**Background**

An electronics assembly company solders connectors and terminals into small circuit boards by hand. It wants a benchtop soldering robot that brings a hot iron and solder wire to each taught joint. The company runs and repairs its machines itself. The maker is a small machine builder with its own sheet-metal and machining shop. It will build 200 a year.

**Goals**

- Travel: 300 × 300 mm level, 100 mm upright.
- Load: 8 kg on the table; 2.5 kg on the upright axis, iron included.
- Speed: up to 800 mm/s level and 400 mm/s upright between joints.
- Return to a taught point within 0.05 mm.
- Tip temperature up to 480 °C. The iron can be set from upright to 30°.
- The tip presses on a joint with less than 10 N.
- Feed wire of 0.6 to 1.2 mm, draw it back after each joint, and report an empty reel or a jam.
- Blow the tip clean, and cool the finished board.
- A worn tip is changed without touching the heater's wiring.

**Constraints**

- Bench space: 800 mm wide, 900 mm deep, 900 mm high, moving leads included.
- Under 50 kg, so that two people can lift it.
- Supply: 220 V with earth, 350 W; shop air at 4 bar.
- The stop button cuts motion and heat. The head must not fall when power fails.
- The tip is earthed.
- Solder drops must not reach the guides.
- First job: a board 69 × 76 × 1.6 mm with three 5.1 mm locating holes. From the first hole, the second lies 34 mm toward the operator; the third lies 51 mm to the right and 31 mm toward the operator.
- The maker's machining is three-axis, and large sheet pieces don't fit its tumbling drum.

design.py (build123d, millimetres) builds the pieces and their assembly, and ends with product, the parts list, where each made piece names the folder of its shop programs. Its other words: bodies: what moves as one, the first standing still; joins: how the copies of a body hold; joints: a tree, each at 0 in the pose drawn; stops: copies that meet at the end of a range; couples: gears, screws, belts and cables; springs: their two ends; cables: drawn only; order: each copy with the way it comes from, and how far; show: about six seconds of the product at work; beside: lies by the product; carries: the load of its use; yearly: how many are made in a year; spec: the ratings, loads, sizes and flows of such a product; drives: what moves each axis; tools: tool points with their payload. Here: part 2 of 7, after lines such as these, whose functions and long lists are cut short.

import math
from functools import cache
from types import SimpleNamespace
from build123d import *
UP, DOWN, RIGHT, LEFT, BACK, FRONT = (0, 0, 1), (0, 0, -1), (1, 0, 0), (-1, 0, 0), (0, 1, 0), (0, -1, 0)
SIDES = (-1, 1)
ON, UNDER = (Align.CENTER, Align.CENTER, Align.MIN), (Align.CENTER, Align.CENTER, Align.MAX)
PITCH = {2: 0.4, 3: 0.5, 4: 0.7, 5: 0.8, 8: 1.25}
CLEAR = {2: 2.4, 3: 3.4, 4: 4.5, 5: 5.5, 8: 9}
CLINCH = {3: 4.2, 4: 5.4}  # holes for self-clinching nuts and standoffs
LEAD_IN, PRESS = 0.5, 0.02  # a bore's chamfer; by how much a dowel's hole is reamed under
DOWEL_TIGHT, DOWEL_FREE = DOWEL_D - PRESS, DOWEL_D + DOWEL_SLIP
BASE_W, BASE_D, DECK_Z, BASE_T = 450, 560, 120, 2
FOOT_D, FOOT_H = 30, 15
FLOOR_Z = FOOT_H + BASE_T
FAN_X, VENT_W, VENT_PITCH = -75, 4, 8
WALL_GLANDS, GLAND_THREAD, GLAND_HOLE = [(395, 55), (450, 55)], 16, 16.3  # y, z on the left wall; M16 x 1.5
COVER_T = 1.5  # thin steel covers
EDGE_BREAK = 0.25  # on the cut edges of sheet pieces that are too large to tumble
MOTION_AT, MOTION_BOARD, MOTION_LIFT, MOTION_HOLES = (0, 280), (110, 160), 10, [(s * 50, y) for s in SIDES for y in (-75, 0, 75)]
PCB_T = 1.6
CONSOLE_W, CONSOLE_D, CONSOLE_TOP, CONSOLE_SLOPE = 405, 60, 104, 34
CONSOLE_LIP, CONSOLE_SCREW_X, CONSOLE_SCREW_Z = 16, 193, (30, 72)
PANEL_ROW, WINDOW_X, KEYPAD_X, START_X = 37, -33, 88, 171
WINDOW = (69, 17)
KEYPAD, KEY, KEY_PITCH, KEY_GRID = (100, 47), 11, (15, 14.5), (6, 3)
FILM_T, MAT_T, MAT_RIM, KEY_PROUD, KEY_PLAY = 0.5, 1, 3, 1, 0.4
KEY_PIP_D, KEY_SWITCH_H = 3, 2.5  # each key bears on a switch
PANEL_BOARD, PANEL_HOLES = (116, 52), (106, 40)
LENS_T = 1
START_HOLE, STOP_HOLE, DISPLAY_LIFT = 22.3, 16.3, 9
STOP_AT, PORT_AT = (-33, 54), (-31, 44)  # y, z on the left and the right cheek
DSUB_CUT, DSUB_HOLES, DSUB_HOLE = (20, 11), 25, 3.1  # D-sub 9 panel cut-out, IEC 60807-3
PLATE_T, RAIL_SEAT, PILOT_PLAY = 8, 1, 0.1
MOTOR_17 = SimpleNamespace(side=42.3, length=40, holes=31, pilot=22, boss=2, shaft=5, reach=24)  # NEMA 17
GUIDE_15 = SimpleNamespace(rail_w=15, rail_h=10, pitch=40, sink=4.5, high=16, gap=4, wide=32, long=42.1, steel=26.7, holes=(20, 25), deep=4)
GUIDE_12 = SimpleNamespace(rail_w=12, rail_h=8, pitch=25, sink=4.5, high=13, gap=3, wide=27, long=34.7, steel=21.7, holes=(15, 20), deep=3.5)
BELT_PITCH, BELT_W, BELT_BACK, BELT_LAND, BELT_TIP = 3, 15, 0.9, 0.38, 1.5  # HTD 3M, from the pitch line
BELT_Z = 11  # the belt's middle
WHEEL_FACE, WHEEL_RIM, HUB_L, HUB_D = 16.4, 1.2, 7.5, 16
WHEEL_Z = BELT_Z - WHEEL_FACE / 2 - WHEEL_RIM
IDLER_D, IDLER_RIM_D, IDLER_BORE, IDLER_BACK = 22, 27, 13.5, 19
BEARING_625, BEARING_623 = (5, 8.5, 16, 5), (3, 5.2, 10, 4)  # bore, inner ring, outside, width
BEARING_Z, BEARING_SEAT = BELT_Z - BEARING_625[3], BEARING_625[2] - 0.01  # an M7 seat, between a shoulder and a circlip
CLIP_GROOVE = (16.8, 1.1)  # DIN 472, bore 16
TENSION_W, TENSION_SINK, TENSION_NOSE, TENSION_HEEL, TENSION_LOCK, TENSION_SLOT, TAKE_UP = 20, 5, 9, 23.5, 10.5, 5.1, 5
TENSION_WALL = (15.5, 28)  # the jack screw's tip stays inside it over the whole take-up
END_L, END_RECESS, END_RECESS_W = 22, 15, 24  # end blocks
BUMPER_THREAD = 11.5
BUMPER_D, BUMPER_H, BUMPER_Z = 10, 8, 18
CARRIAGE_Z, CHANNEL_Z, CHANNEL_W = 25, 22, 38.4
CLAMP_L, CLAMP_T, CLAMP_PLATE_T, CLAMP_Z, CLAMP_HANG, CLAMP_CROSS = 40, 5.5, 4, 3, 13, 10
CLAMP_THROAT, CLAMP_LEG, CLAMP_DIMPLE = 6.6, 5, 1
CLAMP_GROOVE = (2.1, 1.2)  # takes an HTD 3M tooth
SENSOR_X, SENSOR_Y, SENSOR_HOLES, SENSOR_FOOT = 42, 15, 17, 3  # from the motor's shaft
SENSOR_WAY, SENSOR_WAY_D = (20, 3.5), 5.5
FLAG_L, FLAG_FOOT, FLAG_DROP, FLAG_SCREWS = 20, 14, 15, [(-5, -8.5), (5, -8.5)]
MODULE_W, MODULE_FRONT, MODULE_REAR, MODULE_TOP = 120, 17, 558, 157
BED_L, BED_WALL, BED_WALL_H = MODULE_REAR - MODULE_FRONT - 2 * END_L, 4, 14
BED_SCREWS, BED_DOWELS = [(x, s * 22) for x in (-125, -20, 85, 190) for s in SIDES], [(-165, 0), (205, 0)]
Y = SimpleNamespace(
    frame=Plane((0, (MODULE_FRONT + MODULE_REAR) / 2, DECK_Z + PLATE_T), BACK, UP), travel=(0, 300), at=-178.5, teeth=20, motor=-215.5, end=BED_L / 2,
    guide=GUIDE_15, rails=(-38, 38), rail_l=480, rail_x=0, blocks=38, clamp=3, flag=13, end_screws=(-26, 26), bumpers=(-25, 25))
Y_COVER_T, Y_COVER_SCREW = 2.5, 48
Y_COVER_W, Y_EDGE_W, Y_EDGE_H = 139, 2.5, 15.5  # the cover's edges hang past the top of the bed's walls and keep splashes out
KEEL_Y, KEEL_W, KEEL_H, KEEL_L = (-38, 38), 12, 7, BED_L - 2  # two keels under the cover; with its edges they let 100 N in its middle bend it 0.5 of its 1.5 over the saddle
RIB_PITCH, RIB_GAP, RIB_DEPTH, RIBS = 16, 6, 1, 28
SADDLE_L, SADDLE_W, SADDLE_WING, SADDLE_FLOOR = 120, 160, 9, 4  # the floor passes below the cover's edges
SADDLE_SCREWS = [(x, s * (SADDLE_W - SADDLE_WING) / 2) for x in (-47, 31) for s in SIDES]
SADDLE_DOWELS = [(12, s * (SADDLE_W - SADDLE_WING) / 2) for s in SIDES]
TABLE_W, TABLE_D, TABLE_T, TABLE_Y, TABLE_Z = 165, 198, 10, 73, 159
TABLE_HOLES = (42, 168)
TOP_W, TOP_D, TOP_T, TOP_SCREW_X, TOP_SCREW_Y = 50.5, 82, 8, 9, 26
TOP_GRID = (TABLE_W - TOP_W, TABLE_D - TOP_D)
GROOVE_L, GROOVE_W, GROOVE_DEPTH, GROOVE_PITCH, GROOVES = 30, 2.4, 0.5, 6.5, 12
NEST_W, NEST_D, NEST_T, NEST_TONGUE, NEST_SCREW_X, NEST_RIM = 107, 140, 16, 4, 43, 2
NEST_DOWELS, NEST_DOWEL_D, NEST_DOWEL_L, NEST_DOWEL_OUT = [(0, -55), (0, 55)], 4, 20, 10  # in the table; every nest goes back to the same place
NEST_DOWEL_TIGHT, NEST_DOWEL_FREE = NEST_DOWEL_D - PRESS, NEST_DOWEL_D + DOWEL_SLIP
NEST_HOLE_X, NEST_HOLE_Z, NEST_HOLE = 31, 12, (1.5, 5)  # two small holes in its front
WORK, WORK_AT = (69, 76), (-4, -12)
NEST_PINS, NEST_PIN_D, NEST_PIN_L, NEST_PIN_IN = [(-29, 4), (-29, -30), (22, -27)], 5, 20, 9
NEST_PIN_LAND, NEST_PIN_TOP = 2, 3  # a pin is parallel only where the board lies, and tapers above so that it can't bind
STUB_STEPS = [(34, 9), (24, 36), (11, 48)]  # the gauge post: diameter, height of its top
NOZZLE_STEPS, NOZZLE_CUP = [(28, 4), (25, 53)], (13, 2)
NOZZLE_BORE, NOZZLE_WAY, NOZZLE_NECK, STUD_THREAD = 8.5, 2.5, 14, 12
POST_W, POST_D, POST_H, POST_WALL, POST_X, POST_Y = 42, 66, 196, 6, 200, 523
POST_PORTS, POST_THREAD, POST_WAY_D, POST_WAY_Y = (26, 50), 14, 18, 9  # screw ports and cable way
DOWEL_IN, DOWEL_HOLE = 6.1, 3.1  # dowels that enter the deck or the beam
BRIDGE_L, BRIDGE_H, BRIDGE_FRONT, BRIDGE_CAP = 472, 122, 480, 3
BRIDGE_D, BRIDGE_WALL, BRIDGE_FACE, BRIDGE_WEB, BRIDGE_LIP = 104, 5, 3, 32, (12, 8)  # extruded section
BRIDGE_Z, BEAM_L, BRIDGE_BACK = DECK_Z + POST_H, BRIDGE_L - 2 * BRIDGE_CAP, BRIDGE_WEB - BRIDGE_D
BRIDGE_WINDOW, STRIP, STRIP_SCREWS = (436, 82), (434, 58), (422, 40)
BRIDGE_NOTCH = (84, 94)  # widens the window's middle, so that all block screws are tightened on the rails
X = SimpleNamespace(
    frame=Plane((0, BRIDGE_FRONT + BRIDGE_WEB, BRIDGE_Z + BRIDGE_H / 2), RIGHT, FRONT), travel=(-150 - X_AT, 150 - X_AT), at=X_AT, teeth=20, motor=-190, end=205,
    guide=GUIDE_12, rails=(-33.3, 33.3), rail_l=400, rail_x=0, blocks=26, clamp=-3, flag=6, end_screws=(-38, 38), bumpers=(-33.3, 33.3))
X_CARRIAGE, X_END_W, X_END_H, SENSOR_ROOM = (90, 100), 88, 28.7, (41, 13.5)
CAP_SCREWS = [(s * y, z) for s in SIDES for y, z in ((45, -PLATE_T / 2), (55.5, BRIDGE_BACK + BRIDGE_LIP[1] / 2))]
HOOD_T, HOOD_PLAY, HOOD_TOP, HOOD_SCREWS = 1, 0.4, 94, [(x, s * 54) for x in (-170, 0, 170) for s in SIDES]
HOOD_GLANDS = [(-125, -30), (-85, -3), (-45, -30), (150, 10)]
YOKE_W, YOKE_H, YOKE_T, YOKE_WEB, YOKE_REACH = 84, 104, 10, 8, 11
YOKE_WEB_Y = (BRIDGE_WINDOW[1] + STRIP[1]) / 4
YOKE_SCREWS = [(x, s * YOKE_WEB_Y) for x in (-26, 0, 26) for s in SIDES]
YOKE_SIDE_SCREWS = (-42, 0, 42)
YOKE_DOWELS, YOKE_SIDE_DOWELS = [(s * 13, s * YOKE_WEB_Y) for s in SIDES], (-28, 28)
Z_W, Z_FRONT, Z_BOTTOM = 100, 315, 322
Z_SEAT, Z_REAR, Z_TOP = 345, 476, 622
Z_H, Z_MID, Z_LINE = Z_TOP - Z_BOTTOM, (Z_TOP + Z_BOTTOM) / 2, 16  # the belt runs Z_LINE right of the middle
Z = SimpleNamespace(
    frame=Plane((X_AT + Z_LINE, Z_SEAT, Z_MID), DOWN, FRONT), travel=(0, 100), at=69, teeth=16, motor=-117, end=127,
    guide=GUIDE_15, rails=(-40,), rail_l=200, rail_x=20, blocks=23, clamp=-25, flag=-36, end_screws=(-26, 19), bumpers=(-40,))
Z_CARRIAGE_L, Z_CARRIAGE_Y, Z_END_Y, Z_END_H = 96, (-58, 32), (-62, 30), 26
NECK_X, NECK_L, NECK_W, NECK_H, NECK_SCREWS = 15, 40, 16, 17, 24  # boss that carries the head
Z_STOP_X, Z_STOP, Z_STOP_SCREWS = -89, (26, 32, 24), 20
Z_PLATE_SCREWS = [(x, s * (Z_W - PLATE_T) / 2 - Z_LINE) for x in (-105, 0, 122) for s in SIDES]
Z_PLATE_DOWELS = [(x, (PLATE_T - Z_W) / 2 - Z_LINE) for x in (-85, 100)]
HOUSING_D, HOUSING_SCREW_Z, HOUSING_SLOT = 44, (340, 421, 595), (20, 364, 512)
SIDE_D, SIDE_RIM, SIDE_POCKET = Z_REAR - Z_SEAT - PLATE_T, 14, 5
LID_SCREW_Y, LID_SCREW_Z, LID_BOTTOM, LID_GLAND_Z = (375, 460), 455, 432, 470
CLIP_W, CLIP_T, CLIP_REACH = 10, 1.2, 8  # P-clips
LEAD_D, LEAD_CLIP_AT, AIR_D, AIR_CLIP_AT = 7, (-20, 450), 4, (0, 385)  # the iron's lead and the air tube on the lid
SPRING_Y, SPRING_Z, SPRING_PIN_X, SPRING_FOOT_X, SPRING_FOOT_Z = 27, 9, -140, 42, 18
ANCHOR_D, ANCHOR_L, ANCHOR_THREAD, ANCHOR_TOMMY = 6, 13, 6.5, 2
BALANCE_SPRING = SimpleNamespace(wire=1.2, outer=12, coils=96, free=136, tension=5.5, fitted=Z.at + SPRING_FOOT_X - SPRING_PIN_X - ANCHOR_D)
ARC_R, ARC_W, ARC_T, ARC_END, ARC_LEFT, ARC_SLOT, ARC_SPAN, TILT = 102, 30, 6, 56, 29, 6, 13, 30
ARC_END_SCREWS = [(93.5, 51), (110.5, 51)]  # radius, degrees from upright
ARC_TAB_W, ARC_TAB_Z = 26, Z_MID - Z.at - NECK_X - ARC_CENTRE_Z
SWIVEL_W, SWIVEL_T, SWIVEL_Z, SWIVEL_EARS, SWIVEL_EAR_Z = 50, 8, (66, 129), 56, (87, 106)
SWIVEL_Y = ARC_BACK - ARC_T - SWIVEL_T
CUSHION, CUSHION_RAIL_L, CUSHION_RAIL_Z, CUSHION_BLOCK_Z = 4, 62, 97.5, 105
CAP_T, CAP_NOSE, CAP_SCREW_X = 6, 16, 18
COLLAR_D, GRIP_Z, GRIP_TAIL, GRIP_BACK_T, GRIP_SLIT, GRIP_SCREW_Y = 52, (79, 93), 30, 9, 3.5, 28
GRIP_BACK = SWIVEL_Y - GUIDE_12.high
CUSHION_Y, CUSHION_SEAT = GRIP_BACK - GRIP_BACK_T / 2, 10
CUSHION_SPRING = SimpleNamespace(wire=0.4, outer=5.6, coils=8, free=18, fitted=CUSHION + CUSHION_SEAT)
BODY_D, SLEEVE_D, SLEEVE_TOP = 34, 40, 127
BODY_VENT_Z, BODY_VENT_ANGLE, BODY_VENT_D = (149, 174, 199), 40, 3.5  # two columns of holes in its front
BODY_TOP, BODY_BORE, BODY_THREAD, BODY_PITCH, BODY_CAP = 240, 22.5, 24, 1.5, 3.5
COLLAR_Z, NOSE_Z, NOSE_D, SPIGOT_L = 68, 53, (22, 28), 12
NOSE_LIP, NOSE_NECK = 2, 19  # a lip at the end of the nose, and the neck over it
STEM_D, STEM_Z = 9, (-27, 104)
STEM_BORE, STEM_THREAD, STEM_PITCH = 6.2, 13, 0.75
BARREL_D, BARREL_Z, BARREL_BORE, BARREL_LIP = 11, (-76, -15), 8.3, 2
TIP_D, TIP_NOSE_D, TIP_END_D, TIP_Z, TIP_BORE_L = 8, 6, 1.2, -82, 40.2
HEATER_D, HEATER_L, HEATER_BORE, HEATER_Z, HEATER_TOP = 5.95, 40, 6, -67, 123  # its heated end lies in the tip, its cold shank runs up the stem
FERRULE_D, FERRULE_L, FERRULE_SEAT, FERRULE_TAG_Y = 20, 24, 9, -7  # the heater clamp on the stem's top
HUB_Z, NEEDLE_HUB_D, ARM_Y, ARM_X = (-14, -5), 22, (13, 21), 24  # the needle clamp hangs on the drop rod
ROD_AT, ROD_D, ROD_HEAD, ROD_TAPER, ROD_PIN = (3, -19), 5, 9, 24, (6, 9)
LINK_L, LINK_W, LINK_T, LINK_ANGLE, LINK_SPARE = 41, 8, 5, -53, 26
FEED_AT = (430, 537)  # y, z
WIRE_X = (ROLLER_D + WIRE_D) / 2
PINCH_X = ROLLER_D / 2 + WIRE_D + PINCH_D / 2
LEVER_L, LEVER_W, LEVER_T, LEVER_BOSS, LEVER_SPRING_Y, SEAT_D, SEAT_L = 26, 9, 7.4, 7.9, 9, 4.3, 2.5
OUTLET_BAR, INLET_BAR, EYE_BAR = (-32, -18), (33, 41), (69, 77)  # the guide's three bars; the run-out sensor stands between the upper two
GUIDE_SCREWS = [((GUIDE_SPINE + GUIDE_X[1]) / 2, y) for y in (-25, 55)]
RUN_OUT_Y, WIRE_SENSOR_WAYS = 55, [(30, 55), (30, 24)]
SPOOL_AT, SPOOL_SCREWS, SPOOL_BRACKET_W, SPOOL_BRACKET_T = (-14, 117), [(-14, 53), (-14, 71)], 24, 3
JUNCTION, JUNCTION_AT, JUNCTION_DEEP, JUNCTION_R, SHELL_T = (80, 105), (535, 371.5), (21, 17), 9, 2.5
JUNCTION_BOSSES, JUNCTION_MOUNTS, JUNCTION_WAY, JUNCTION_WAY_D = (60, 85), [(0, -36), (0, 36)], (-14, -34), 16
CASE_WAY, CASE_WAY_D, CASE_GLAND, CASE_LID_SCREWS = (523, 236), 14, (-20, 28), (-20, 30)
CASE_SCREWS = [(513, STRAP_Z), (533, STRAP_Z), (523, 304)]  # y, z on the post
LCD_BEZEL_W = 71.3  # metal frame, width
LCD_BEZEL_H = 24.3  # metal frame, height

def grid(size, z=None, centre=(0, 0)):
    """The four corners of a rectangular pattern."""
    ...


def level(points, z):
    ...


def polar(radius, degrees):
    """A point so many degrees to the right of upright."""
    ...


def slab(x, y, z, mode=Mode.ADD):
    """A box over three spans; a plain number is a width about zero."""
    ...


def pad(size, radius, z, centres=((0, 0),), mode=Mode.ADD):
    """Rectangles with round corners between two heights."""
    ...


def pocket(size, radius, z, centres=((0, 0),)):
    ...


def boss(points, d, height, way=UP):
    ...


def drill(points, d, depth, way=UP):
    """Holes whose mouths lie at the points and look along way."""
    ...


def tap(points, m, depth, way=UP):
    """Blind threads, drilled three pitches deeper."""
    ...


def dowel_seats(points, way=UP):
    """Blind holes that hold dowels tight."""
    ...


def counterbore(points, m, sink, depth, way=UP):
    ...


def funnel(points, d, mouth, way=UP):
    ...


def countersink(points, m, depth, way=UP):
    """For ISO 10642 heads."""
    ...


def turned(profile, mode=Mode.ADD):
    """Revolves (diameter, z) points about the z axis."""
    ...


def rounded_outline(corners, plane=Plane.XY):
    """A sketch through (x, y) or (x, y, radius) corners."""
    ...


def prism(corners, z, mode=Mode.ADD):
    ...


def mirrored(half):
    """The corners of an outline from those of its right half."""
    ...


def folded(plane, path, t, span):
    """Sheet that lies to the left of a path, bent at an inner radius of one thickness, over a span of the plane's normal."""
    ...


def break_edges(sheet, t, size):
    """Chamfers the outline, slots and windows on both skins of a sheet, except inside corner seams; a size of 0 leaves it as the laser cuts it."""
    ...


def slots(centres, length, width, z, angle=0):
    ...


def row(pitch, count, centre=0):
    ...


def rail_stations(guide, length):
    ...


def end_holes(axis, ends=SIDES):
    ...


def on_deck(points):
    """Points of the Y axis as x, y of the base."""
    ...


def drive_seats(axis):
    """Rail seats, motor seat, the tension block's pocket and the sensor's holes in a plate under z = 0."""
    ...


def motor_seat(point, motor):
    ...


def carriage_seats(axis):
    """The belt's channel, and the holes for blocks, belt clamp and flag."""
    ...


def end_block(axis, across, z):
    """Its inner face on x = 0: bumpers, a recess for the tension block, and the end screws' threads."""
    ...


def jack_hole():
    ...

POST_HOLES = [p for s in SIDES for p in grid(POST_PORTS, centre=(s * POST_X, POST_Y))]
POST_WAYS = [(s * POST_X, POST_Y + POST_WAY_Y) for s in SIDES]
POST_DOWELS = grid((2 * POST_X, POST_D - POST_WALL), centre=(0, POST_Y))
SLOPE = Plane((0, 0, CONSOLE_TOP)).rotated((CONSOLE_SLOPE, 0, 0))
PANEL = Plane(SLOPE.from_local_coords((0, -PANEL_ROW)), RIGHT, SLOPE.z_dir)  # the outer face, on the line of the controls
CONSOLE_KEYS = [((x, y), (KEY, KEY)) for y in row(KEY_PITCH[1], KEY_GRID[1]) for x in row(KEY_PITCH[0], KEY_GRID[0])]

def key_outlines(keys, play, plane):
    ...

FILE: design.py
def make_console(edge_break=EDGE_BREAK):
    x, t, bend = CONSOLE_W / 2, COVER_T, 2 * COVER_T
    fall = math.tan(math.radians(CONSOLE_SLOPE))
    run = CONSOLE_D / math.cos(math.radians(CONSOLE_SLOPE))
    inner = [tuple(SLOPE.from_local_coords((0, -along, -bend - t)))[1:] for along in (bend + t, run - bend)]
    across = Plane(SLOPE.origin, RIGHT, -SLOPE.y_dir)
    with BuildPart() as console:
        folded(Plane.YZ, [(-1, CONSOLE_TOP - fall), (-CONSOLE_D, CONSOLE_TOP - CONSOLE_D * fall), (-CONSOLE_D, FOOT_H)], t, (bend + t / 2 - x, x - bend - t / 2))
        slab(CONSOLE_W, (-CONSOLE_D, t - CONSOLE_D), (FOOT_H, CONSOLE_TOP - CONSOLE_D * fall - bend))
        folded(across, [(x, -bend - t), (x, 0), (-x, 0), (-x, -bend - t)], t, (bend + t, run - bend))
        for s in SIDES:  # cheeks, each with a lip that is screwed to the base
            toe, lip_top = t + 0.45 - CONSOLE_D, CONSOLE_SCREW_Z[1] + 8
            cheek = [*inner, (toe, inner[1][1] - (inner[1][0] - toe) * fall), (toe, FOOT_H), (-bend - t, FOOT_H), (-bend - t, lip_top + 2), (inner[0][0], lip_top + 2)]
            extrude(rounded_outline(cheek, Plane.YZ.offset(s * x)), t, dir=(-s, 0, 0))
            folded(Plane.XY, [(s * x, -bend - t), (s * x, 0), (s * (x - CONSOLE_LIP), 0)][::s], t, (FLOOR_Z + 3, lip_top))
            drill([(s * CONSOLE_SCREW_X, 0, z) for z in CONSOLE_SCREW_Z], CLINCH[3], t, BACK)
        with BuildSketch(PANEL):
            with Locations((WINDOW_X, 0)):
                RectangleRounded(*WINDOW, 1)
            with Locations((START_X, 0)):
                Circle(START_HOLE / 2)
        extrude(amount=-t, mode=Mode.SUBTRACT)
        extrude(key_outlines([((KEYPAD_X + kx, ky), size) for (kx, ky), size in CONSOLE_KEYS], KEY_PLAY, PANEL), -t, mode=Mode.SUBTRACT)
        drill([(-x, *STOP_AT)], STOP_HOLE, t, LEFT)
        slab((x - t, x), tuple(row(DSUB_CUT[1], 2, PORT_AT[0])), tuple(row(DSUB_CUT[0], 2, PORT_AT[1])), Mode.SUBTRACT)
        drill([(x, PORT_AT[0], z) for z in row(DSUB_HOLES, 2, PORT_AT[1])], DSUB_HOLE, t, RIGHT)
        break_edges(console, t, edge_break)
    return console.part


def make_display_window():
    with BuildPart() as window:
        pad((LCD_BEZEL_W + 4, LCD_BEZEL_H), 1, (0, LENS_T))
    return window.part


def key_film(size, radius, keys):
    with BuildPart() as film:
        pad(size, radius, (0, FILM_T))
        extrude(key_outlines(keys, KEY_PLAY, Plane.XY), FILM_T, mode=Mode.SUBTRACT)
    return film.part


def key_mat(size, keys, wall):
    """A silicone web under z = 0 whose rim stands on the board; its keys rise through a wall."""
    with BuildPart() as mat:
        pad(size, 2, (-MAT_T - MAT_RIM, 0))
        pocket((size[0] - 3, size[1] - 3), 1, (-MAT_T - MAT_RIM, -MAT_T))
        extrude(key_outlines(keys, 0, Plane.XY), wall + KEY_PROUD)
        boss(level([centre for centre, _ in keys], -MAT_T), KEY_PIP_D, MAT_RIM - KEY_SWITCH_H, DOWN)
    return mat.part


def make_keypad_film():
    return key_film(KEYPAD, 1, CONSOLE_KEYS)


def make_console_keys():
    return key_mat((KEYPAD[0] - 6, KEYPAD[1] - 1), CONSOLE_KEYS, COVER_T + FILM_T)


def circuit_board(size, holes):
    with BuildPart() as board:
        pad(size, 2, (0, PCB_T))
        drill(level(holes, PCB_T), 3.2, PCB_T)
    return board.part


def make_panel_board():
    return circuit_board(PANEL_BOARD, grid(PANEL_HOLES))


def make_motion_board():
    return circuit_board(MOTION_BOARD, MOTION_HOLES)


# ================================================================ Pieces that all three axes share
CLAMP_GROOVES = row(BELT_PITCH, CLAMP_L // BELT_PITCH)


def make_idler():
    top, bore, c = WHEEL_FACE + 2 * WHEEL_RIM, BEARING_SEAT, LEAD_IN
    seat = BEARING_Z - WHEEL_Z
    clip = seat + 2 * BEARING_625[3]
    with BuildPart() as idler:
        turned([(IDLER_BORE, 0), (IDLER_RIM_D, 0), (IDLER_RIM_D, WHEEL_RIM), (IDLER_D, WHEEL_RIM), (IDLER_D, top - WHEEL_RIM), (IDLER_RIM_D, top - WHEEL_RIM),
                (IDLER_RIM_D, top), (bore + 2 * c, top), (bore, top - c), (bore, seat), (IDLER_BORE, seat)])
        drill([(0, 0, clip + CLIP_GROOVE[1])], *CLIP_GROOVE)
    return idler.part


def make_tension_block():
    nose, (wall, tail) = TENSION_NOSE, TENSION_WALL
    with BuildPart() as block:
        for end, z in ((TENSION_HEEL, (-TENSION_SINK, 1)), (tail, (1, BELT_Z + 5))):
            pad((nose + end, TENSION_W), 4.5, z, [((end - nose) / 2, 0)])
        slab((-nose, wall), TENSION_W, (1, BELT_Z + 5), Mode.SUBTRACT)
        boss([(0, 0, 0)], IDLER_BORE - 2, BEARING_Z - 1)
        boss([(0, 0, 0)], 8, BEARING_Z)  # bears on the inner ring only
        drill([(0, 0, BEARING_Z)], 5, BEARING_Z + TENSION_SINK)
        drill([(TENSION_LOCK, 0, 1)], 4, 1 + TENSION_SINK)
        drill([(tail, 0, BELT_Z)], 4, tail - wall, RIGHT)
    return block.part


def make_belt_block():
    """A channel that straddles the belt, whose back lies on y = 0; two set screws press the clamp into its teeth."""
    low, top, far = CLAMP_Z - BELT_Z, CHANNEL_Z - BELT_Z, CLAMP_THROAT + CLAMP_LEG
    with BuildPart() as block:
        slab(CLAMP_L, (-CLAMP_T, far), (low, top))
        slab(CLAMP_L, (0, CLAMP_THROAT), (low, BELT_W / 2 + 0.2), Mode.SUBTRACT)
        tap([(s * CLAMP_HANG, -CLAMP_T / 2, top) for s in SIDES], 3, 8)
        drill([(s * CLAMP_CROSS, far, 0) for s in SIDES], 4, CLAMP_LEG, BACK)
    return block.part


def make_belt_clamp():
    with BuildPart() as clamp:
        slab(CLAMP_L, BELT_W, (-CLAMP_PLATE_T, 0))
        for x in CLAMP_GROOVES:
            slab(tuple(row(CLAMP_GROOVE[0], 2, x)), BELT_W, (-CLAMP_GROOVE[1], 0), Mode.SUBTRACT)
        drill([(s * CLAMP_CROSS, 0, -CLAMP_PLATE_T) for s in SIDES], 4.3, CLAMP_DIMPLE, DOWN)
    return clamp.part


def make_home_flag():
    with BuildPart() as flag:
        folded(Plane.YZ, [(COVER_T / 2, -FLAG_DROP), (COVER_T / 2, 0), (COVER_T / 2 - FLAG_FOOT, 0)], COVER_T, (-FLAG_L / 2, FLAG_L / 2))
        drill(level(FLAG_SCREWS, 0), 3, COVER_T)
    return flag.part


# ================================================================ Y axis and table
BED_SECTION = mirrored([(MODULE_W / 2 - inset, z, 1) for inset, z in ((0, -PLATE_T), (0, BED_WALL_H), (BED_WALL, BED_WALL_H), (BED_WALL, 0))])
Y_COVER_Z = MODULE_TOP - Y_COVER_T - DECK_Z - PLATE_T
Y_COVER_GAP = Y_COVER_Z - CARRIAGE_Z
KEEL_SIDES = row(KEEL_W, 2, KEEL_Y[1])
EDGE_SIDES = row(Y_EDGE_W, 2, (Y_COVER_W - Y_EDGE_W) / 2)
Y_COVER_SECTION = mirrored([(KEEL_SIDES[0], 0, 0.5), (KEEL_SIDES[0], -KEEL_H, 1), (KEEL_SIDES[1], -KEEL_H, 1), (KEEL_SIDES[1], 0, 0.5), (EDGE_SIDES[0], 0, 0.5), (EDGE_SIDES[0], -Y_EDGE_H, 0.5), (EDGE_SIDES[1], -Y_EDGE_H, 0.5), (EDGE_SIDES[1], Y_COVER_T, 0.5)])
Y_COVER_HOLES = grid((BED_L + END_L, 2 * Y_COVER_SCREW))
TABLE_SCREWS, TABLE_DOWELS = ([(x, y - TABLE_Y) for x, y in on_deck([(Y.at + x, y) for x, y in points])] for points in (SADDLE_SCREWS, SADDLE_DOWELS))
TOP_SCREWS = [(x + math.copysign(TOP_SCREW_X, x), y + s * TOP_SCREW_Y) for x, y in grid(TOP_GRID) for s in SIDES]
NEST_SCREWS = grid((2 * NEST_SCREW_X, TOP_GRID[1]))


def make_y_bed():
    with BuildPart() as bed:
        extrude(rounded_outline(BED_SECTION, Plane.YZ), BED_L / 2, both=True)
        drive_seats(Y)
        counterbore(level(BED_SCREWS, 0), 5, 5.2, PLATE_T)
        drill(level(BED_DOWELS, 0), DOWEL_TIGHT, PLATE_T)
    return bed.part


def y_end(jack):
    with BuildPart() as end:
        end_block(Y, MODULE_W, (-PLATE_T, Y_COVER_Z))
        tap([(END_L / 2, s * Y_COVER_SCREW, Y_COVER_Z) for s in SIDES], 3, 9)
        if jack:
            jack_hole()
    return end.part


def make_y_front_end():
    return y_end(jack=False)


def make_y_rear_end():
    return y_end(jack=True)


def make_y_cover():
    with BuildPart() as cover:
        extrude(rounded_outline(Y_COVER_SECTION, Plane.YZ), BED_L / 2 + END_L, both=True)
        for s in SIDES:  # the ends lie flat on the end blocks
            slab((s * KEEL_L / 2, s * BED_L), MODULE_W, (-KEEL_H, 0), Mode.SUBTRACT)
        with Locations(*[(x, 0, Y_COVER_T) for x in row(RIB_PITCH, RIBS)]):
            Box(RIB_GAP, Y_COVER_W, RIB_DEPTH, align=UNDER, mode=Mode.SUBTRACT)
        countersink(level(Y_COVER_HOLES, Y_COVER_T), 3, Y_COVER_T)
    return cover.part


def make_saddle():  # it reaches round below the cover's edges to the wings that carry the table
    top = TABLE_Z - DECK_Z - PLATE_T
    groove = Y_COVER_Z - Y_EDGE_H - Y_COVER_GAP
    with BuildPart() as saddle:
        pad((SADDLE_L, SADDLE_W), 2, (groove - SADDLE_FLOOR, top))
        slab(SADDLE_L, MODULE_W + 2 * Y_COVER_GAP, (groove - SADDLE_FLOOR, GUIDE_15.high - RAIL_SEAT), Mode.SUBTRACT)  # straddles the bed
        for s in SIDES:  # the cover's edges hang in these grooves
            slab(SADDLE_L, (s * (EDGE_SIDES[0] - Y_COVER_GAP), s * (EDGE_SIDES[1] + Y_COVER_GAP)), (groove, top), Mode.SUBTRACT)
        slab(SADDLE_L, SADDLE_W - 2 * SADDLE_WING, (CARRIAGE_Z, top), Mode.SUBTRACT)
        carriage_seats(Y)
        for y in KEEL_Y:  # the blocks are screwed on at both sides of each groove
            slab(SADDLE_L, tuple(row(KEEL_W + 2 * Y_COVER_GAP, 2, y)), (CARRIAGE_Z - KEEL_H, top), Mode.SUBTRACT)
        tap(level(SADDLE_SCREWS, top), 4, 8)
        dowel_seats(level(SADDLE_DOWELS, top))
    return saddle.part


def make_table():
    with BuildPart() as table:
        pad((TABLE_W, TABLE_D), 1, (0, TABLE_T))
        counterbore(level(TABLE_SCREWS, TABLE_T), 4, 4.5, TABLE_T)
        drill(level(TOP_SCREWS + grid(TABLE_HOLES), TABLE_T), 5, TABLE_T)
        drill(level(TABLE_DOWELS, TABLE_T), DOWEL_FREE, TABLE_T)
        drill(level(NEST_DOWELS, TABLE_T), NEST_DOWEL_TIGHT, TABLE_T)
    return table.part


def make_table_plate():
    with BuildPart() as plate:
        pad((TOP_W, TOP_D), 1, (0, TOP_T))
        slots([(TOP_W / 2, y) for y in row(GROOVE_PITCH, GROOVES)], 2 * GROOVE_L, GROOVE_W, (TOP_T - GROOVE_DEPTH, TOP_T))
        counterbore([(TOP_SCREW_X, s * TOP_SCREW_Y, TOP_T) for s in SIDES], 5, 5.5, TOP_T)
        drill([(NEST_SCREW_X - TOP_GRID[0] / 2, 0, TOP_T)], 4, TOP_T)  # M4 for the nest
    return plate.part


def make_nest():
    top = NEST_T + NEST_RIM
    with BuildPart() as nest:
        pad((NEST_W, NEST_D), 1, (0, NEST_T))
        slab(TABLE_W - 2 * TOP_W - 1, NEST_D, (-NEST_TONGUE, 0))  # leads it between the table plates onto its dowels
        pad((WORK[0] - 3, WORK[1] - 3), 3, (NEST_T, top), [WORK_AT])
        pocket((38, WORK[1] - 15), 6.5, (top - 6, top), [WORK_AT])  # room for the leads
        counterbore(level(NEST_SCREWS, NEST_T), 4, 7, NEST_T)
        drill(level(NEST_PINS, top), NEST_PIN_D - PRESS, NEST_PIN_IN + 2)
        drill(level(NEST_DOWELS, -NEST_TONGUE), NEST_DOWEL_FREE, NEST_DOWEL_OUT, DOWN)
        drill([(s * NEST_HOLE_X, -NEST_D / 2, NEST_HOLE_Z) for s in SIDES], *NEST_HOLE, FRONT)
    return nest.part


def make_nest_pin():
    d, c = NEST_PIN_D, LEAD_IN
    with BuildPart() as pin:
        turned([(0, 0), (d - 2 * c, 0), (d, c), (d, NEST_PIN_IN + NEST_PIN_LAND), (NEST_PIN_TOP, NEST_PIN_L), (0, NEST_PIN_L)])
    return pin.part


def stepped(steps):
    """Turned steps, each with a chamfer at its top."""
    profile, z = [(0, 0)], 0
    for d, top in steps:
        profile += [(d, z), (d, top - 1), (d - 2, top)]
        z = top
    turned(profile + [(0, z)])


def make_gauge_post():
    with BuildPart() as post:
        stepped(STUB_STEPS)
        tap([(0, 0, 0)], 5, STUD_THREAD, DOWN)
    return post.part


def make_nozzle_post():
    """Brings cooling air up through the deck to a bendable tube."""
    top = NOZZLE_STEPS[-1][1]
    with BuildPart() as post:
        stepped(NOZZLE_STEPS)
        drill([(0, 0, 0)], 10, STUD_THREAD, DOWN)  # M10
        drill([(0, 0, 0)], NOZZLE_BORE, top - NOZZLE_NECK, DOWN)
        drill([(0, 0, top)], NOZZLE_WAY, top)
        drill([(0, 0, top)], *NOZZLE_CUP)
    return post.part


# ================================================================ Posts and bridge
def post_section():
    """A tube with a screw port in each corner."""
    x, y, port = POST_W / 2 - POST_WALL, POST_D / 2 - POST_WALL, 6
    quarter = [(x, POST_PORTS[1] / 2 - port, 2), (POST_PORTS[0] / 2 - port, POST_PORTS[1] / 2 - port, 4), (POST_PORTS[0] / 2 - port, y, 2)]
    hollow = rounded_outline(mirrored([(a, -b, r) for a, b, r in reversed(quarter)] + quarter))
    with BuildSketch() as section:
        RectangleRounded(POST_W, POST_D, 3)
        add(hollow, mode=Mode.SUBTRACT)
        with GridLocations(*POST_PORTS, 2, 2):
            Circle((5 - PITCH[5]) / 2, mode=Mode.SUBTRACT)
    return section.sketch


def beam_section():
    """A chamber for the guides in front of the web, an open channel for motor and cables behind it."""
    y, inner, (lip, lip_t) = BRIDGE_H / 2, BRIDGE_H / 2 - BRIDGE_WALL, BRIDGE_LIP
    outline = rounded_outline(mirrored([(y, BRIDGE_WEB, 1), (y, BRIDGE_BACK, 0.5), (y - lip, BRIDGE_BACK, 1), (y - lip, BRIDGE_BACK + lip_t, 1), (inner, BRIDGE_BACK + lip_t, 2), (inner, -PLATE_T, 2)]))
    chamber = rounded_outline(mirrored([(inner, 0, 2), (inner, BRIDGE_WEB - BRIDGE_FACE, 2)]))
    with BuildSketch() as section:
        add(outline)
        add(chamber, mode=Mode.SUBTRACT)
    return section.sketch


def make_right_post():
    section = post_section()
    with BuildPart() as post:
        extrude(section, POST_H)
        drill(grid(POST_PORTS, POST_H), 5, POST_THREAD)
        drill(grid(POST_PORTS, 0), 5, POST_THREAD, DOWN)
        for z, end in ((0, DOWN), (POST_H, UP)):
            drill([(0, y, z) for y in row(POST_D - POST_WALL, 2)], DOWEL_TIGHT, DOWEL_IN + 1.5, end)
    return post.part


def make_left_post():
    with BuildPart() as post:
        add(make_right_post())
        drill([(-POST_W / 2, y - POST_Y, z - DECK_Z) for y, z in CASE_SCREWS], 4, POST_WALL, LEFT)
        drill([(-POST_W / 2, CASE_WAY[0] - POST_Y, CASE_WAY[1] - DECK_Z)], CASE_WAY_D, POST_WALL, LEFT)
    return post.part


def make_bridge_beam():
    y, section = BRIDGE_H / 2, Plane.YZ * beam_section()
    with BuildPart() as beam:
        extrude(section, BEAM_L / 2, both=True)
        pocket(BRIDGE_WINDOW, 2.7, (BRIDGE_WEB - BRIDGE_FACE, BRIDGE_WEB))  # corners are round
        pocket(BRIDGE_NOTCH, 2.7, (BRIDGE_WEB - BRIDGE_FACE, BRIDGE_WEB))
        drive_seats(X)
        drill(level(end_holes(X), 0), CLEAR[5], PLATE_T)
        for s in SIDES:  # post screws below, a driver's way to them above
            drill([(px, s * y, X.frame.origin.Y - py) for px, py in POST_HOLES], 10 if s > 0 else CLEAR[5], BRIDGE_WALL, (0, s, 0))
            tap([(s * BEAM_L / 2, *p) for p in CAP_SCREWS], 3, 8, (s, 0, 0))
        for points, d in ((POST_WAYS, POST_WAY_D), (POST_DOWELS, DOWEL_HOLE)):
            drill([(px, -y, X.frame.origin.Y - py) for px, py in points], d, BRIDGE_WALL, FRONT)
        drill(level(HOOD_SCREWS, BRIDGE_BACK), 3, BRIDGE_LIP[1] + 2, DOWN)
    return beam.part


def bridge_cap():
    """About the middle of the beam's end; the bridge's front lies at +x."""
    pad((BRIDGE_D, BRIDGE_H), 1, (0, BRIDGE_CAP))
    countersink([(z - BRIDGE_WEB + BRIDGE_D / 2, y, BRIDGE_CAP) for y, z in CAP_SCREWS], 3, BRIDGE_CAP)


def make_bridge_right_cap():
    with BuildPart() as cap:
        bridge_cap()
    return cap.part


def make_bridge_left_cap():
    dx, dy = BRIDGE_FRONT + BRIDGE_D / 2 - JUNCTION_AT[0], JUNCTION_AT[1] - X.frame.origin.Z
    with BuildPart() as cap:
        bridge_cap()
        drill([(x + dx, y + dy, BRIDGE_CAP) for x, y in JUNCTION_MOUNTS], 3, BRIDGE_CAP)
        drill([(JUNCTION_WAY[0] + dx, JUNCTION_WAY[1] + dy, BRIDGE_CAP)], JUNCTION_WAY_D, BRIDGE_CAP)
    return cap.part


def make_bridge_hood(edge_break=EDGE_BREAK):
    top = BRIDGE_H / 2 + HOOD_PLAY + HOOD_T
    with BuildPart() as hood:
        folded(Plane.YZ, [(-BRIDGE_H / 2, -HOOD_T), (top, -HOOD_T), (top, HOOD_TOP)], HOOD_T, (-BEAM_L / 2, BEAM_L / 2))
        drill(level(HOOD_SCREWS, 0), CLEAR[3], HOOD_T)
        drill(level(HOOD_GLANDS, 0), GLAND_HOLE, HOOD_T)
        slots([(x, 0) for x in row(VENT_PITCH, 7, X.motor)], 60, VENT_W, (-HOOD_T, 0), 90)
        break_edges(hood, HOOD_T, edge_break)
    return hood.part


def make_x_end_block():
    with BuildPart() as block:
        end_block(X, X_END_W, (0, X_END_H))
        jack_hole()
        tap([(STRIP_SCREWS[0] / 2 - X.end, s * STRIP_SCREWS[1] / 2, X_END_H) for s in SIDES], 4, 8)
    return block.part


def make_x_strip(edge_break=EDGE_BREAK):
    with BuildPart() as strip:
        pad(STRIP, 1, (0, COVER_T))
        drill(grid(STRIP_SCREWS, COVER_T), CLEAR[4], COVER_T)
        break_edges(strip, COVER_T, edge_break)
    return strip.part


def make_x_carriage():
    with BuildPart() as carriage:
        pad(X_CARRIAGE, 2, (GUIDE_12.high - RAIL_SEAT, CARRIAGE_Z))
        carriage_seats(X)
        slab(X_CARRIAGE[0], SENSOR_ROOM[0], (0, SENSOR_ROOM[1]), Mode.SUBTRACT)  # passes over the home sensor
        drill(level(YOKE_SCREWS, CARRIAGE_Z), 4, CARRIAGE_Z)
        drill(level(YOKE_DOWELS, CARRIAGE_Z), DOWEL_FREE, CARRIAGE_Z)
    return carriage.part


def make_yoke():  # two webs reach past the strip's edges
    with BuildPart() as yoke:
        slab(YOKE_W, YOKE_H, (0, YOKE_T))
        for s in SIDES:
            slab(YOKE_W, tuple(row(YOKE_WEB, 2, s * YOKE_WEB_Y)), (-YOKE_REACH, 0))
            tap([(s * YOKE_W / 2, y, YOKE_T / 2) for y in YOKE_SIDE_SCREWS], 4, 10, (s, 0, 0))
            dowel_seats([(s * YOKE_W / 2, y, YOKE_T / 2) for y in YOKE_SIDE_DOWELS], (s, 0, 0))
        dowel_seats(level(YOKE_DOWELS, -YOKE_REACH), DOWN)
        counterbore(level(YOKE_SCREWS, YOKE_T), 4, 4.5, YOKE_T + YOKE_REACH)
    return yoke.part


# ================================================================ Z unit
SIDE_Y = Z_REAR - SIDE_D / 2
FEED_ON_SIDE = (FEED_AT[0] - SIDE_Y, FEED_AT[1] - Z_MID)
RUN_OUT_HOLES = [(WIRE_X, y) for y in row(SENSOR_HOLES, 2, RUN_OUT_Y)]
Z_STOP_HOLES = [(Z_STOP_X - Z_STOP[0] / 2, y) for y in row(Z_STOP_SCREWS, 2, Z.rails[0])]


def make_z_plate():
    with BuildPart() as plate:
        slab(Z_H, tuple(row(Z_W, 2, -Z_LINE)), (-PLATE_T, 0))
        drive_seats(Z)
        drill(level(end_holes(Z, [1]), 0), CLEAR[5], PLATE_T)
        drill(level(Z_PLATE_SCREWS, 0), CLEAR[4], PLATE_T)
        drill(level(Z_PLATE_DOWELS, 0), DOWEL_FREE, PLATE_T)
        drill(level(Z_STOP_HOLES + [(SPRING_PIN_X, SPRING_Y)], 0), 4, PLATE_T)
        for s in SIDES:
            tap([(Z_MID - z, s * Z_W / 2 - Z_LINE, -PLATE_T / 2) for z in HOUSING_SCREW_Z], 4, 8, (0, s, 0))
    return plate.part


def z_side(s, pocket_top):
    """A side wall of the Z unit with its outer face toward s along z, pocketed from the inside."""
    outer, bottom = s * PLATE_T / 2, SIDE_RIM - Z_H / 2
    x, y = SIDE_D / 2, Z_H / 2
    prism([(-x, -y), (x, -y), (x, y, 2), (-x, y)], row(PLATE_T, 2))
    pocket((SIDE_D - 2 * SIDE_RIM, pocket_top - bottom), 10.5, sorted((-outer, s * SIDE_POCKET - outer)), [(0, (pocket_top + bottom) / 2)])
    counterbore([((SIDE_D - YOKE_T) / 2, X.frame.origin.Z - Z_MID + y, outer) for y in YOKE_SIDE_SCREWS], 4, 4.5, PLATE_T, (0, 0, s))
    drill([((SIDE_D - YOKE_T) / 2, X.frame.origin.Z - Z_MID + y, outer) for y in YOKE_SIDE_DOWELS], DOWEL_FREE, PLATE_T, (0, 0, s))
    tap([(-x, -along, 0) for along, _ in Z_PLATE_SCREWS[::2]], 4, 9.5, LEFT)
    tap([(deep - SIDE_Y, y, 0) for deep in LID_SCREW_Y], 3, 7.5, BACK)
    tap([(x, LID_SCREW_Z - Z_MID, 0)], 3, 7.5, RIGHT)


def make_z_left_side():
    with BuildPart() as side:
        z_side(-1, Z_H / 2 - SIDE_RIM)
        dowel_seats([(-SIDE_D / 2, -along, 0) for along, _ in Z_PLATE_DOWELS], LEFT)
    return side.part


def make_z_right_side():  # it is the feeder's plate too
    def on_face(points):
        return [(FEED_ON_SIDE[0] + x, FEED_ON_SIDE[1] + y, PLATE_T / 2) for x, y in points]

    with BuildPart() as side:
        z_side(1, FEED_ON_SIDE[1] + OUTLET_BAR[0])
        motor_seat((*FEED_ON_SIDE, -PLATE_T / 2), MOTOR_17)
        counterbore(on_face(grid((MOTOR_17.holes,) * 2)), 3, 3.5, PLATE_T)
        drill(on_face(RUN_OUT_HOLES + [(PINCH_X, LEVER_L)]), 3, PLATE_T)
        drill(on_face(GUIDE_SCREWS + SPOOL_SCREWS), 4, PLATE_T)
        drill(on_face(WIRE_SENSOR_WAYS), SENSOR_WAY_D, PLATE_T)
    return side.part


def make_z_end_block():
    with BuildPart() as block:
        end_block(Z, Z_END_Y, (0, Z_END_H))
        jack_hole()
    return block.part


def make_z_stop():
    long, wide, high = Z_STOP
    with BuildPart() as stop:
        pad((long, wide), 1, (0, high))
        counterbore([(0, y, high) for y in row(Z_STOP_SCREWS, 2)], 4, 6, high)
        tap([(long / 2, 0, BUMPER_Z)], 4, BUMPER_THREAD, RIGHT)
    return stop.part

def make_z_carriage():
    half = Z_CARRIAGE_L / 2
    with BuildPart() as carriage:
        slab(Z_CARRIAGE_L, Z_CARRIAGE_Y, (GUIDE_15.high - RAIL_SEAT, CARRIAGE_Z))
        carriage_seats(Z)
        slab((-half, 2 * SPRING_FOOT_X - half), (0, Z_CARRIAGE_Y[1]), (0, CHANNEL_Z), Mode.SUBTRACT)  # the spring's way
        slab(Z_CARRIAGE_L, (0, Z_CARRIAGE_Y[1]), (0, SPRING_FOOT_Z), Mode.SUBTRACT)
        drill([(SPRING_FOOT_X, SPRING_Y, CARRIAGE_Z)], 4, CARRIAGE_Z)
        pad((NECK_L, NECK_W), 3, (CARRIAGE_Z, CARRIAGE_Z + NECK_H), [(NECK_X, -Z_LINE)])
        tap([(x, -Z_LINE, CARRIAGE_Z + NECK_H) for x in row(NECK_SCREWS, 2, NECK_X)], 5, 12)
    return carriage.part


def make_spring_anchor():
    d, z = ANCHOR_D, SPRING_Z
    with BuildPart() as pin:
        turned([(0, -ANCHOR_THREAD), (3, -ANCHOR_THREAD), (4, 0.5 - ANCHOR_THREAD), (4, -1.5), (3, -1.5), (3, 0), (d, 0), (d, z - 0.75), (d - 2, z - 0.75),
                (d - 2, z + 0.75), (d, z + 0.75), (d, ANCHOR_L - LEAD_IN), (d - 2 * LEAD_IN, ANCHOR_L), (0, ANCHOR_L)])
        drill([(0, d / 2, z / 2)], ANCHOR_TOMMY, d, BACK)  # for a tommy bar
    return pin.part


def coil(spring):  # the room that its coils take, without hooks or ends
    with BuildPart() as tube:
        boss([(0, 0, 0)], spring.outer, spring.fitted)
        drill([(0, 0, spring.fitted)], spring.outer - 2 * spring.wire, spring.fitted)
    return tube.part


def make_balance_spring():
    return coil(BALANCE_SPRING)


def make_z_housing(edge_break=EDGE_BREAK):
    x, (wide, low, high) = Z_W / 2 + COVER_T, HOUSING_SLOT
    with BuildPart() as housing:
        folded(Plane.XY, [(-x, HOUSING_D), (-x, 0), (x, 0), (x, HOUSING_D)], COVER_T, (0, Z_H))
        with BuildSketch(Plane.XZ):  # behind the iron
            with Locations((0, (low + high) / 2 - Z_BOTTOM)):
                RectangleRounded(wide, high - low, 4)
        extrude(amount=-COVER_T, mode=Mode.SUBTRACT)
        for s in SIDES:
            drill([(s * x, Z_SEAT + PLATE_T / 2 - Z_FRONT, z - Z_BOTTOM) for z in HOUSING_SCREW_Z], CLEAR[4], COVER_T, (s, 0, 0))
        break_edges(housing, COVER_T, edge_break)
    return housing.part


CLIP_SCREWS = [(LEAD_CLIP_AT[0] + LEAD_D / 2 + CLIP_REACH, LEAD_CLIP_AT[1]), (AIR_CLIP_AT[0], AIR_CLIP_AT[1] + AIR_D / 2 + CLIP_REACH)]


def make_z_lid():
    edges = row(Z_W - PLATE_T, 2)
    with BuildPart() as lid:
        folded(Plane.YZ, [(COVER_T, LID_BOTTOM - Z_TOP), (COVER_T, COVER_T), (Z_FRONT - Z_REAR, COVER_T)], COVER_T, row(Z_W, 2))
        drill([(x, y - Z_REAR, COVER_T) for x in edges for y in LID_SCREW_Y], CLEAR[3], COVER_T)
        drill([(x, COVER_T, LID_SCREW_Z - Z_TOP) for x in edges], CLEAR[3], COVER_T, BACK)
        drill([(x, y - Z_REAR, COVER_T) for x, y in CLIP_SCREWS], CLINCH[4], COVER_T)
        drill([(0, COVER_T, LID_GLAND_Z - Z_TOP)], GLAND_HOLE, COVER_T, BACK)
    return lid.part


# ================================================================ Head
ARC_CLAMPS = [polar(ARC_R, s * ARC_SPAN) for s in SIDES]
ARC_MOUNTS = [(0, z) for z in row(NECK_SCREWS, 2, ARC_TAB_Z)]
LINK_PIVOT = (ARM_X, sum(HUB_Z) / 2)
FERRULE_GRIPS = [(FERRULE_SEAT / 2, STEM_D), ((FERRULE_SEAT + FERRULE_L) / 2, HEATER_D)]  # height of each set screw, and what it grips
NEEDLE_AT = (LINK_PIVOT[0] + LINK_L * math.cos(math.radians(LINK_ANGLE)), LINK_PIVOT[1] + LINK_L * math.sin(math.radians(LINK_ANGLE)))


def arc_slot(start, end, width, z, mode=Mode.ADD):
    with BuildSketch(Plane.XY.offset(z[0]), mode=Mode.PRIVATE) as outline:
        SlotArc(Edge.make_three_point_arc(*(polar(ARC_R, a) for a in (start, (start + end) / 2, end))), width)
    extrude(outline.sketch, z[1] - z[0], dir=UP, mode=mode)


def make_arc_bracket():
    far = 2 * ARC_R
    with BuildPart() as bracket:
        with BuildSketch() as outline:
            Circle(ARC_R + ARC_W / 2)
            Circle(ARC_R - ARC_W / 2, mode=Mode.SUBTRACT)
            Polygon((-ARC_LEFT, 0), (0, 0), polar(far, ARC_END), (-ARC_LEFT, far), align=None, mode=Mode.INTERSECT)
            with Locations((0, ARC_TAB_Z + NECK_L / 2)):
                Rectangle(ARC_TAB_W, NECK_L + ARC_W / 2, align=(Align.CENTER, Align.MAX))
            fillet(outline.vertices(), 3.2)
        extrude(amount=ARC_T)
        arc_slot(-ARC_SPAN, ARC_SPAN + TILT, ARC_SLOT, (0, ARC_T), Mode.SUBTRACT)
        countersink(level(ARC_MOUNTS, ARC_T), 5, ARC_T)
        drill([(*polar(*p), ARC_T) for p in ARC_END_SCREWS], 4, ARC_T)
    return bracket.part


def make_arc_nut():  # its tongue runs in the slot and ends the swing
    with BuildPart() as nut:
        arc_slot(-ARC_SPAN, ARC_SPAN, ARC_SLOT + 5, (-ARC_T, 0))
        arc_slot(-ARC_SPAN, ARC_SPAN, ARC_SLOT - 0.1, (0, ARC_T - 1))
        drill(level(ARC_CLAMPS, ARC_T), 4, 2 * ARC_T)
    return nut.part


def make_swivel_plate():
    x, ear = SWIVEL_W / 2, SWIVEL_EARS / 2
    with BuildPart() as plate:
        prism(mirrored([(x, SWIVEL_Z[0], 2), (x, SWIVEL_EAR_Z[0] - 3, 4), (ear, SWIVEL_EAR_Z[0], 2), (ear, SWIVEL_EAR_Z[1], 2), (x, SWIVEL_EAR_Z[1] + 3, 4), (x, SWIVEL_Z[1])]), (0, SWIVEL_T))
        drill(level(ARC_CLAMPS, SWIVEL_T), CLEAR[4], SWIVEL_T)
        drill([(0, CUSHION_RAIL_Z + z, SWIVEL_T) for z in rail_stations(GUIDE_12, CUSHION_RAIL_L)], 3, SWIVEL_T)
        tap([(s * CAP_SCREW_X, SWIVEL_Z[1], SWIVEL_T / 2) for s in SIDES], 3, 8.5, BACK)
    return plate.part


def make_spring_cap():
    nose = CUSHION_Y - SWIVEL_Y - SWIVEL_T / 2
    with BuildPart() as cap:
        prism(mirrored([(CAP_NOSE / 2, nose - GRIP_BACK_T / 2, 3), (CAP_NOSE / 2, -SWIVEL_T / 2, 4.2), (SWIVEL_W / 2, -SWIVEL_T / 2), (SWIVEL_W / 2, SWIVEL_T / 2)]), (0, CAP_T))
        countersink([(s * CAP_SCREW_X, 0, CAP_T) for s in SIDES], 3, CAP_T)
        drill([(0, nose, CAP_T)], CLEAR[4], CAP_T)
    return cap.part


def make_cushion_spring():
    return coil(CUSHION_SPRING)


def make_iron_clamp():
    """A split ring on an upright that rides on the cushion guide."""
    high, top, wall = GRIP_Z[1] - GRIP_Z[0], SWIVEL_Z[1] - CUSHION - GRIP_Z[0], GRIP_BACK - GRIP_BACK_T
    x, slit = GRIP_TAIL / 2, GRIP_SLIT / 2
    with BuildPart() as clamp:
        with BuildSketch() as outline:
            Circle(COLLAR_D / 2)
            Rectangle(GRIP_TAIL, GRIP_BACK, align=(Align.CENTER, Align.MIN))
            fillet(outline.vertices().filter_by_position(Axis.Y, 1, COLLAR_D / 2), 5.2)
        extrude(amount=high)
        slab(GRIP_TAIL, (wall, GRIP_BACK), (high, top))
        drill([(0, 0, high)], SLEEVE_D, high)
        funnel([(0, 0, 0)], SLEEVE_D, SLEEVE_D + 2 * LEAD_IN, DOWN)
        prism([(-slit, 0), (slit, 0), (slit, wall - GRIP_SLIT), (x + 1, wall - GRIP_SLIT), (x + 1, wall), (-slit, wall, slit)], (0, high), Mode.SUBTRACT)
        drill([(x, GRIP_SCREW_Y, high / 2)], 4, GRIP_TAIL, RIGHT)
        drill([(x, GRIP_SCREW_Y, high / 2)], CLEAR[4], x, RIGHT)
        drill([(px, wall, pz - GRIP_Z[0]) for px, pz in grid(GUIDE_12.holes[::-1], centre=(0, CUSHION_BLOCK_Z))], CLEAR[3], GRIP_BACK_T, FRONT)
        drill([(0, CUSHION_Y, top)], 6.2, CUSHION_SEAT)
        tap([(0, CUSHION_Y, top - CUSHION_SEAT)], 3, 9)
    return clamp.part


def make_iron_body():
    step, top = SLEEVE_TOP - GRIP_Z[0], BODY_TOP - GRIP_Z[0]
    grip, c = SLEEVE_D - 0.04, LEAD_IN
    with BuildPart() as body:
        turned([(0, 0), (grip, 0), (grip, step - c), (grip - 2 * c, step), (BODY_D, step), (BODY_D, top - 2), (BODY_D - 4, top), (0, top)])
        drill([(0, 0, 0)], BODY_BORE, top - BODY_CAP, DOWN)
        drill([(0, 0, 0)], BODY_THREAD, SPIGOT_L + 3, DOWN)
        drill([(0, 0, top)], GLAND_HOLE, BODY_CAP)  # for the socket's M16 x 1.5
        for s in SIDES:
            x, y = polar(BODY_D / 2, 180 + s * BODY_VENT_ANGLE)
            drill([(x, y, z - GRIP_Z[0]) for z in BODY_VENT_Z], BODY_VENT_D, BODY_D / 4, (x, y, 0))
    return body.part


def make_iron_collar():
    ring, nose, c = GRIP_Z[0] - COLLAR_Z, NOSE_Z - COLLAR_Z, LEAD_IN
    way, bore = Vector(ROD_AT).normalized(), STEM_D + 0.1
    with BuildPart() as collar:
        turned([(bore + 2 * c, nose), (NOSE_D[0], nose), (NOSE_D[0], nose + NOSE_LIP), (NOSE_NECK, nose + NOSE_LIP), (NOSE_NECK, nose + 2 * NOSE_LIP), (NOSE_D[0], nose + 2 * NOSE_LIP),
                (NOSE_D[1], 0), (COLLAR_D - 2, 0), (COLLAR_D, 1), (COLLAR_D, ring - c), (COLLAR_D - 2 * c, ring),
                (BODY_THREAD - 2.4, ring), (BODY_THREAD - 2.4, ring + 3), (BODY_THREAD, ring + 3), (BODY_THREAD, ring + SPIGOT_L - 1), (BODY_THREAD - 2, ring + SPIGOT_L),
                (bore, ring + SPIGOT_L), (bore, nose + c)])
        drill([(-COLLAR_D / 2, 0, ring / 2)], 4, COLLAR_D / 2, LEFT)  # locks the stem
        drill([(-COLLAR_D / 2, 0, ring / 2)], CLEAR[4], 10, LEFT)
        drill([(*ROD_AT, ring)], ROD_PIN[0] + 0.1, ring)
        drill([way * (COLLAR_D / 2) + (0, 0, ring / 2)], 3, COLLAR_D / 2 - Vector(ROD_AT).length, way)
    return collar.part


def make_iron_stem():
    top = STEM_Z[1] - STEM_Z[0]
    with BuildPart() as stem:
        turned([(STEM_BORE, 0), (STEM_D - 1, 0), (STEM_D, LEAD_IN), (STEM_D, top - LEAD_IN), (STEM_D - 1, top), (STEM_BORE, top)])
    return stem.part


def make_iron_barrel():
    """The sleeve nut that draws the tip against the stem."""
    top = BARREL_Z[1] - BARREL_Z[0]
    with BuildPart() as barrel:
        turned([(TIP_NOSE_D + 0.2, 0), (BARREL_D - 2, 0), (BARREL_D, 1), (BARREL_D, top), (BARREL_BORE, top), (BARREL_BORE, BARREL_LIP), (TIP_NOSE_D + 0.2, BARREL_LIP)])
        drill([(0, 0, top)], STEM_D, STEM_THREAD + 1)
    return barrel.part


def make_heater_clamp():  # set screws hold it on the stem and the heater's cold end in it, and it takes the earth tag
    with BuildPart() as clamp:
        boss([(0, 0, 0)], FERRULE_D, FERRULE_L)
        chamfer(clamp.edges().filter_by(GeomType.CIRCLE), LEAD_IN)
        drill([(0, 0, 0)], HEATER_BORE + 0.1, FERRULE_L, DOWN)
        drill([(0, 0, 0)], STEM_D + 0.1, FERRULE_SEAT, DOWN)
        drill([(FERRULE_D / 2, 0, z) for z, _ in FERRULE_GRIPS], 3, FERRULE_D / 2, RIGHT)
        tap([(0, FERRULE_TAG_Y, FERRULE_L)], 3, 6)
    return clamp.part


def make_drop_rod():
    end, (pin, top) = HUB_Z[0] + 1 - COLLAR_Z, ROD_PIN
    with BuildPart() as rod:
        turned([(0, end), (ROD_D - 1, end), (ROD_D, end + LEAD_IN), (ROD_D, -ROD_TAPER), (ROD_HEAD, -6), (ROD_HEAD, 0), (pin, 0), (pin, top - LEAD_IN), (pin - 1, top), (0, top)])
    return rod.part
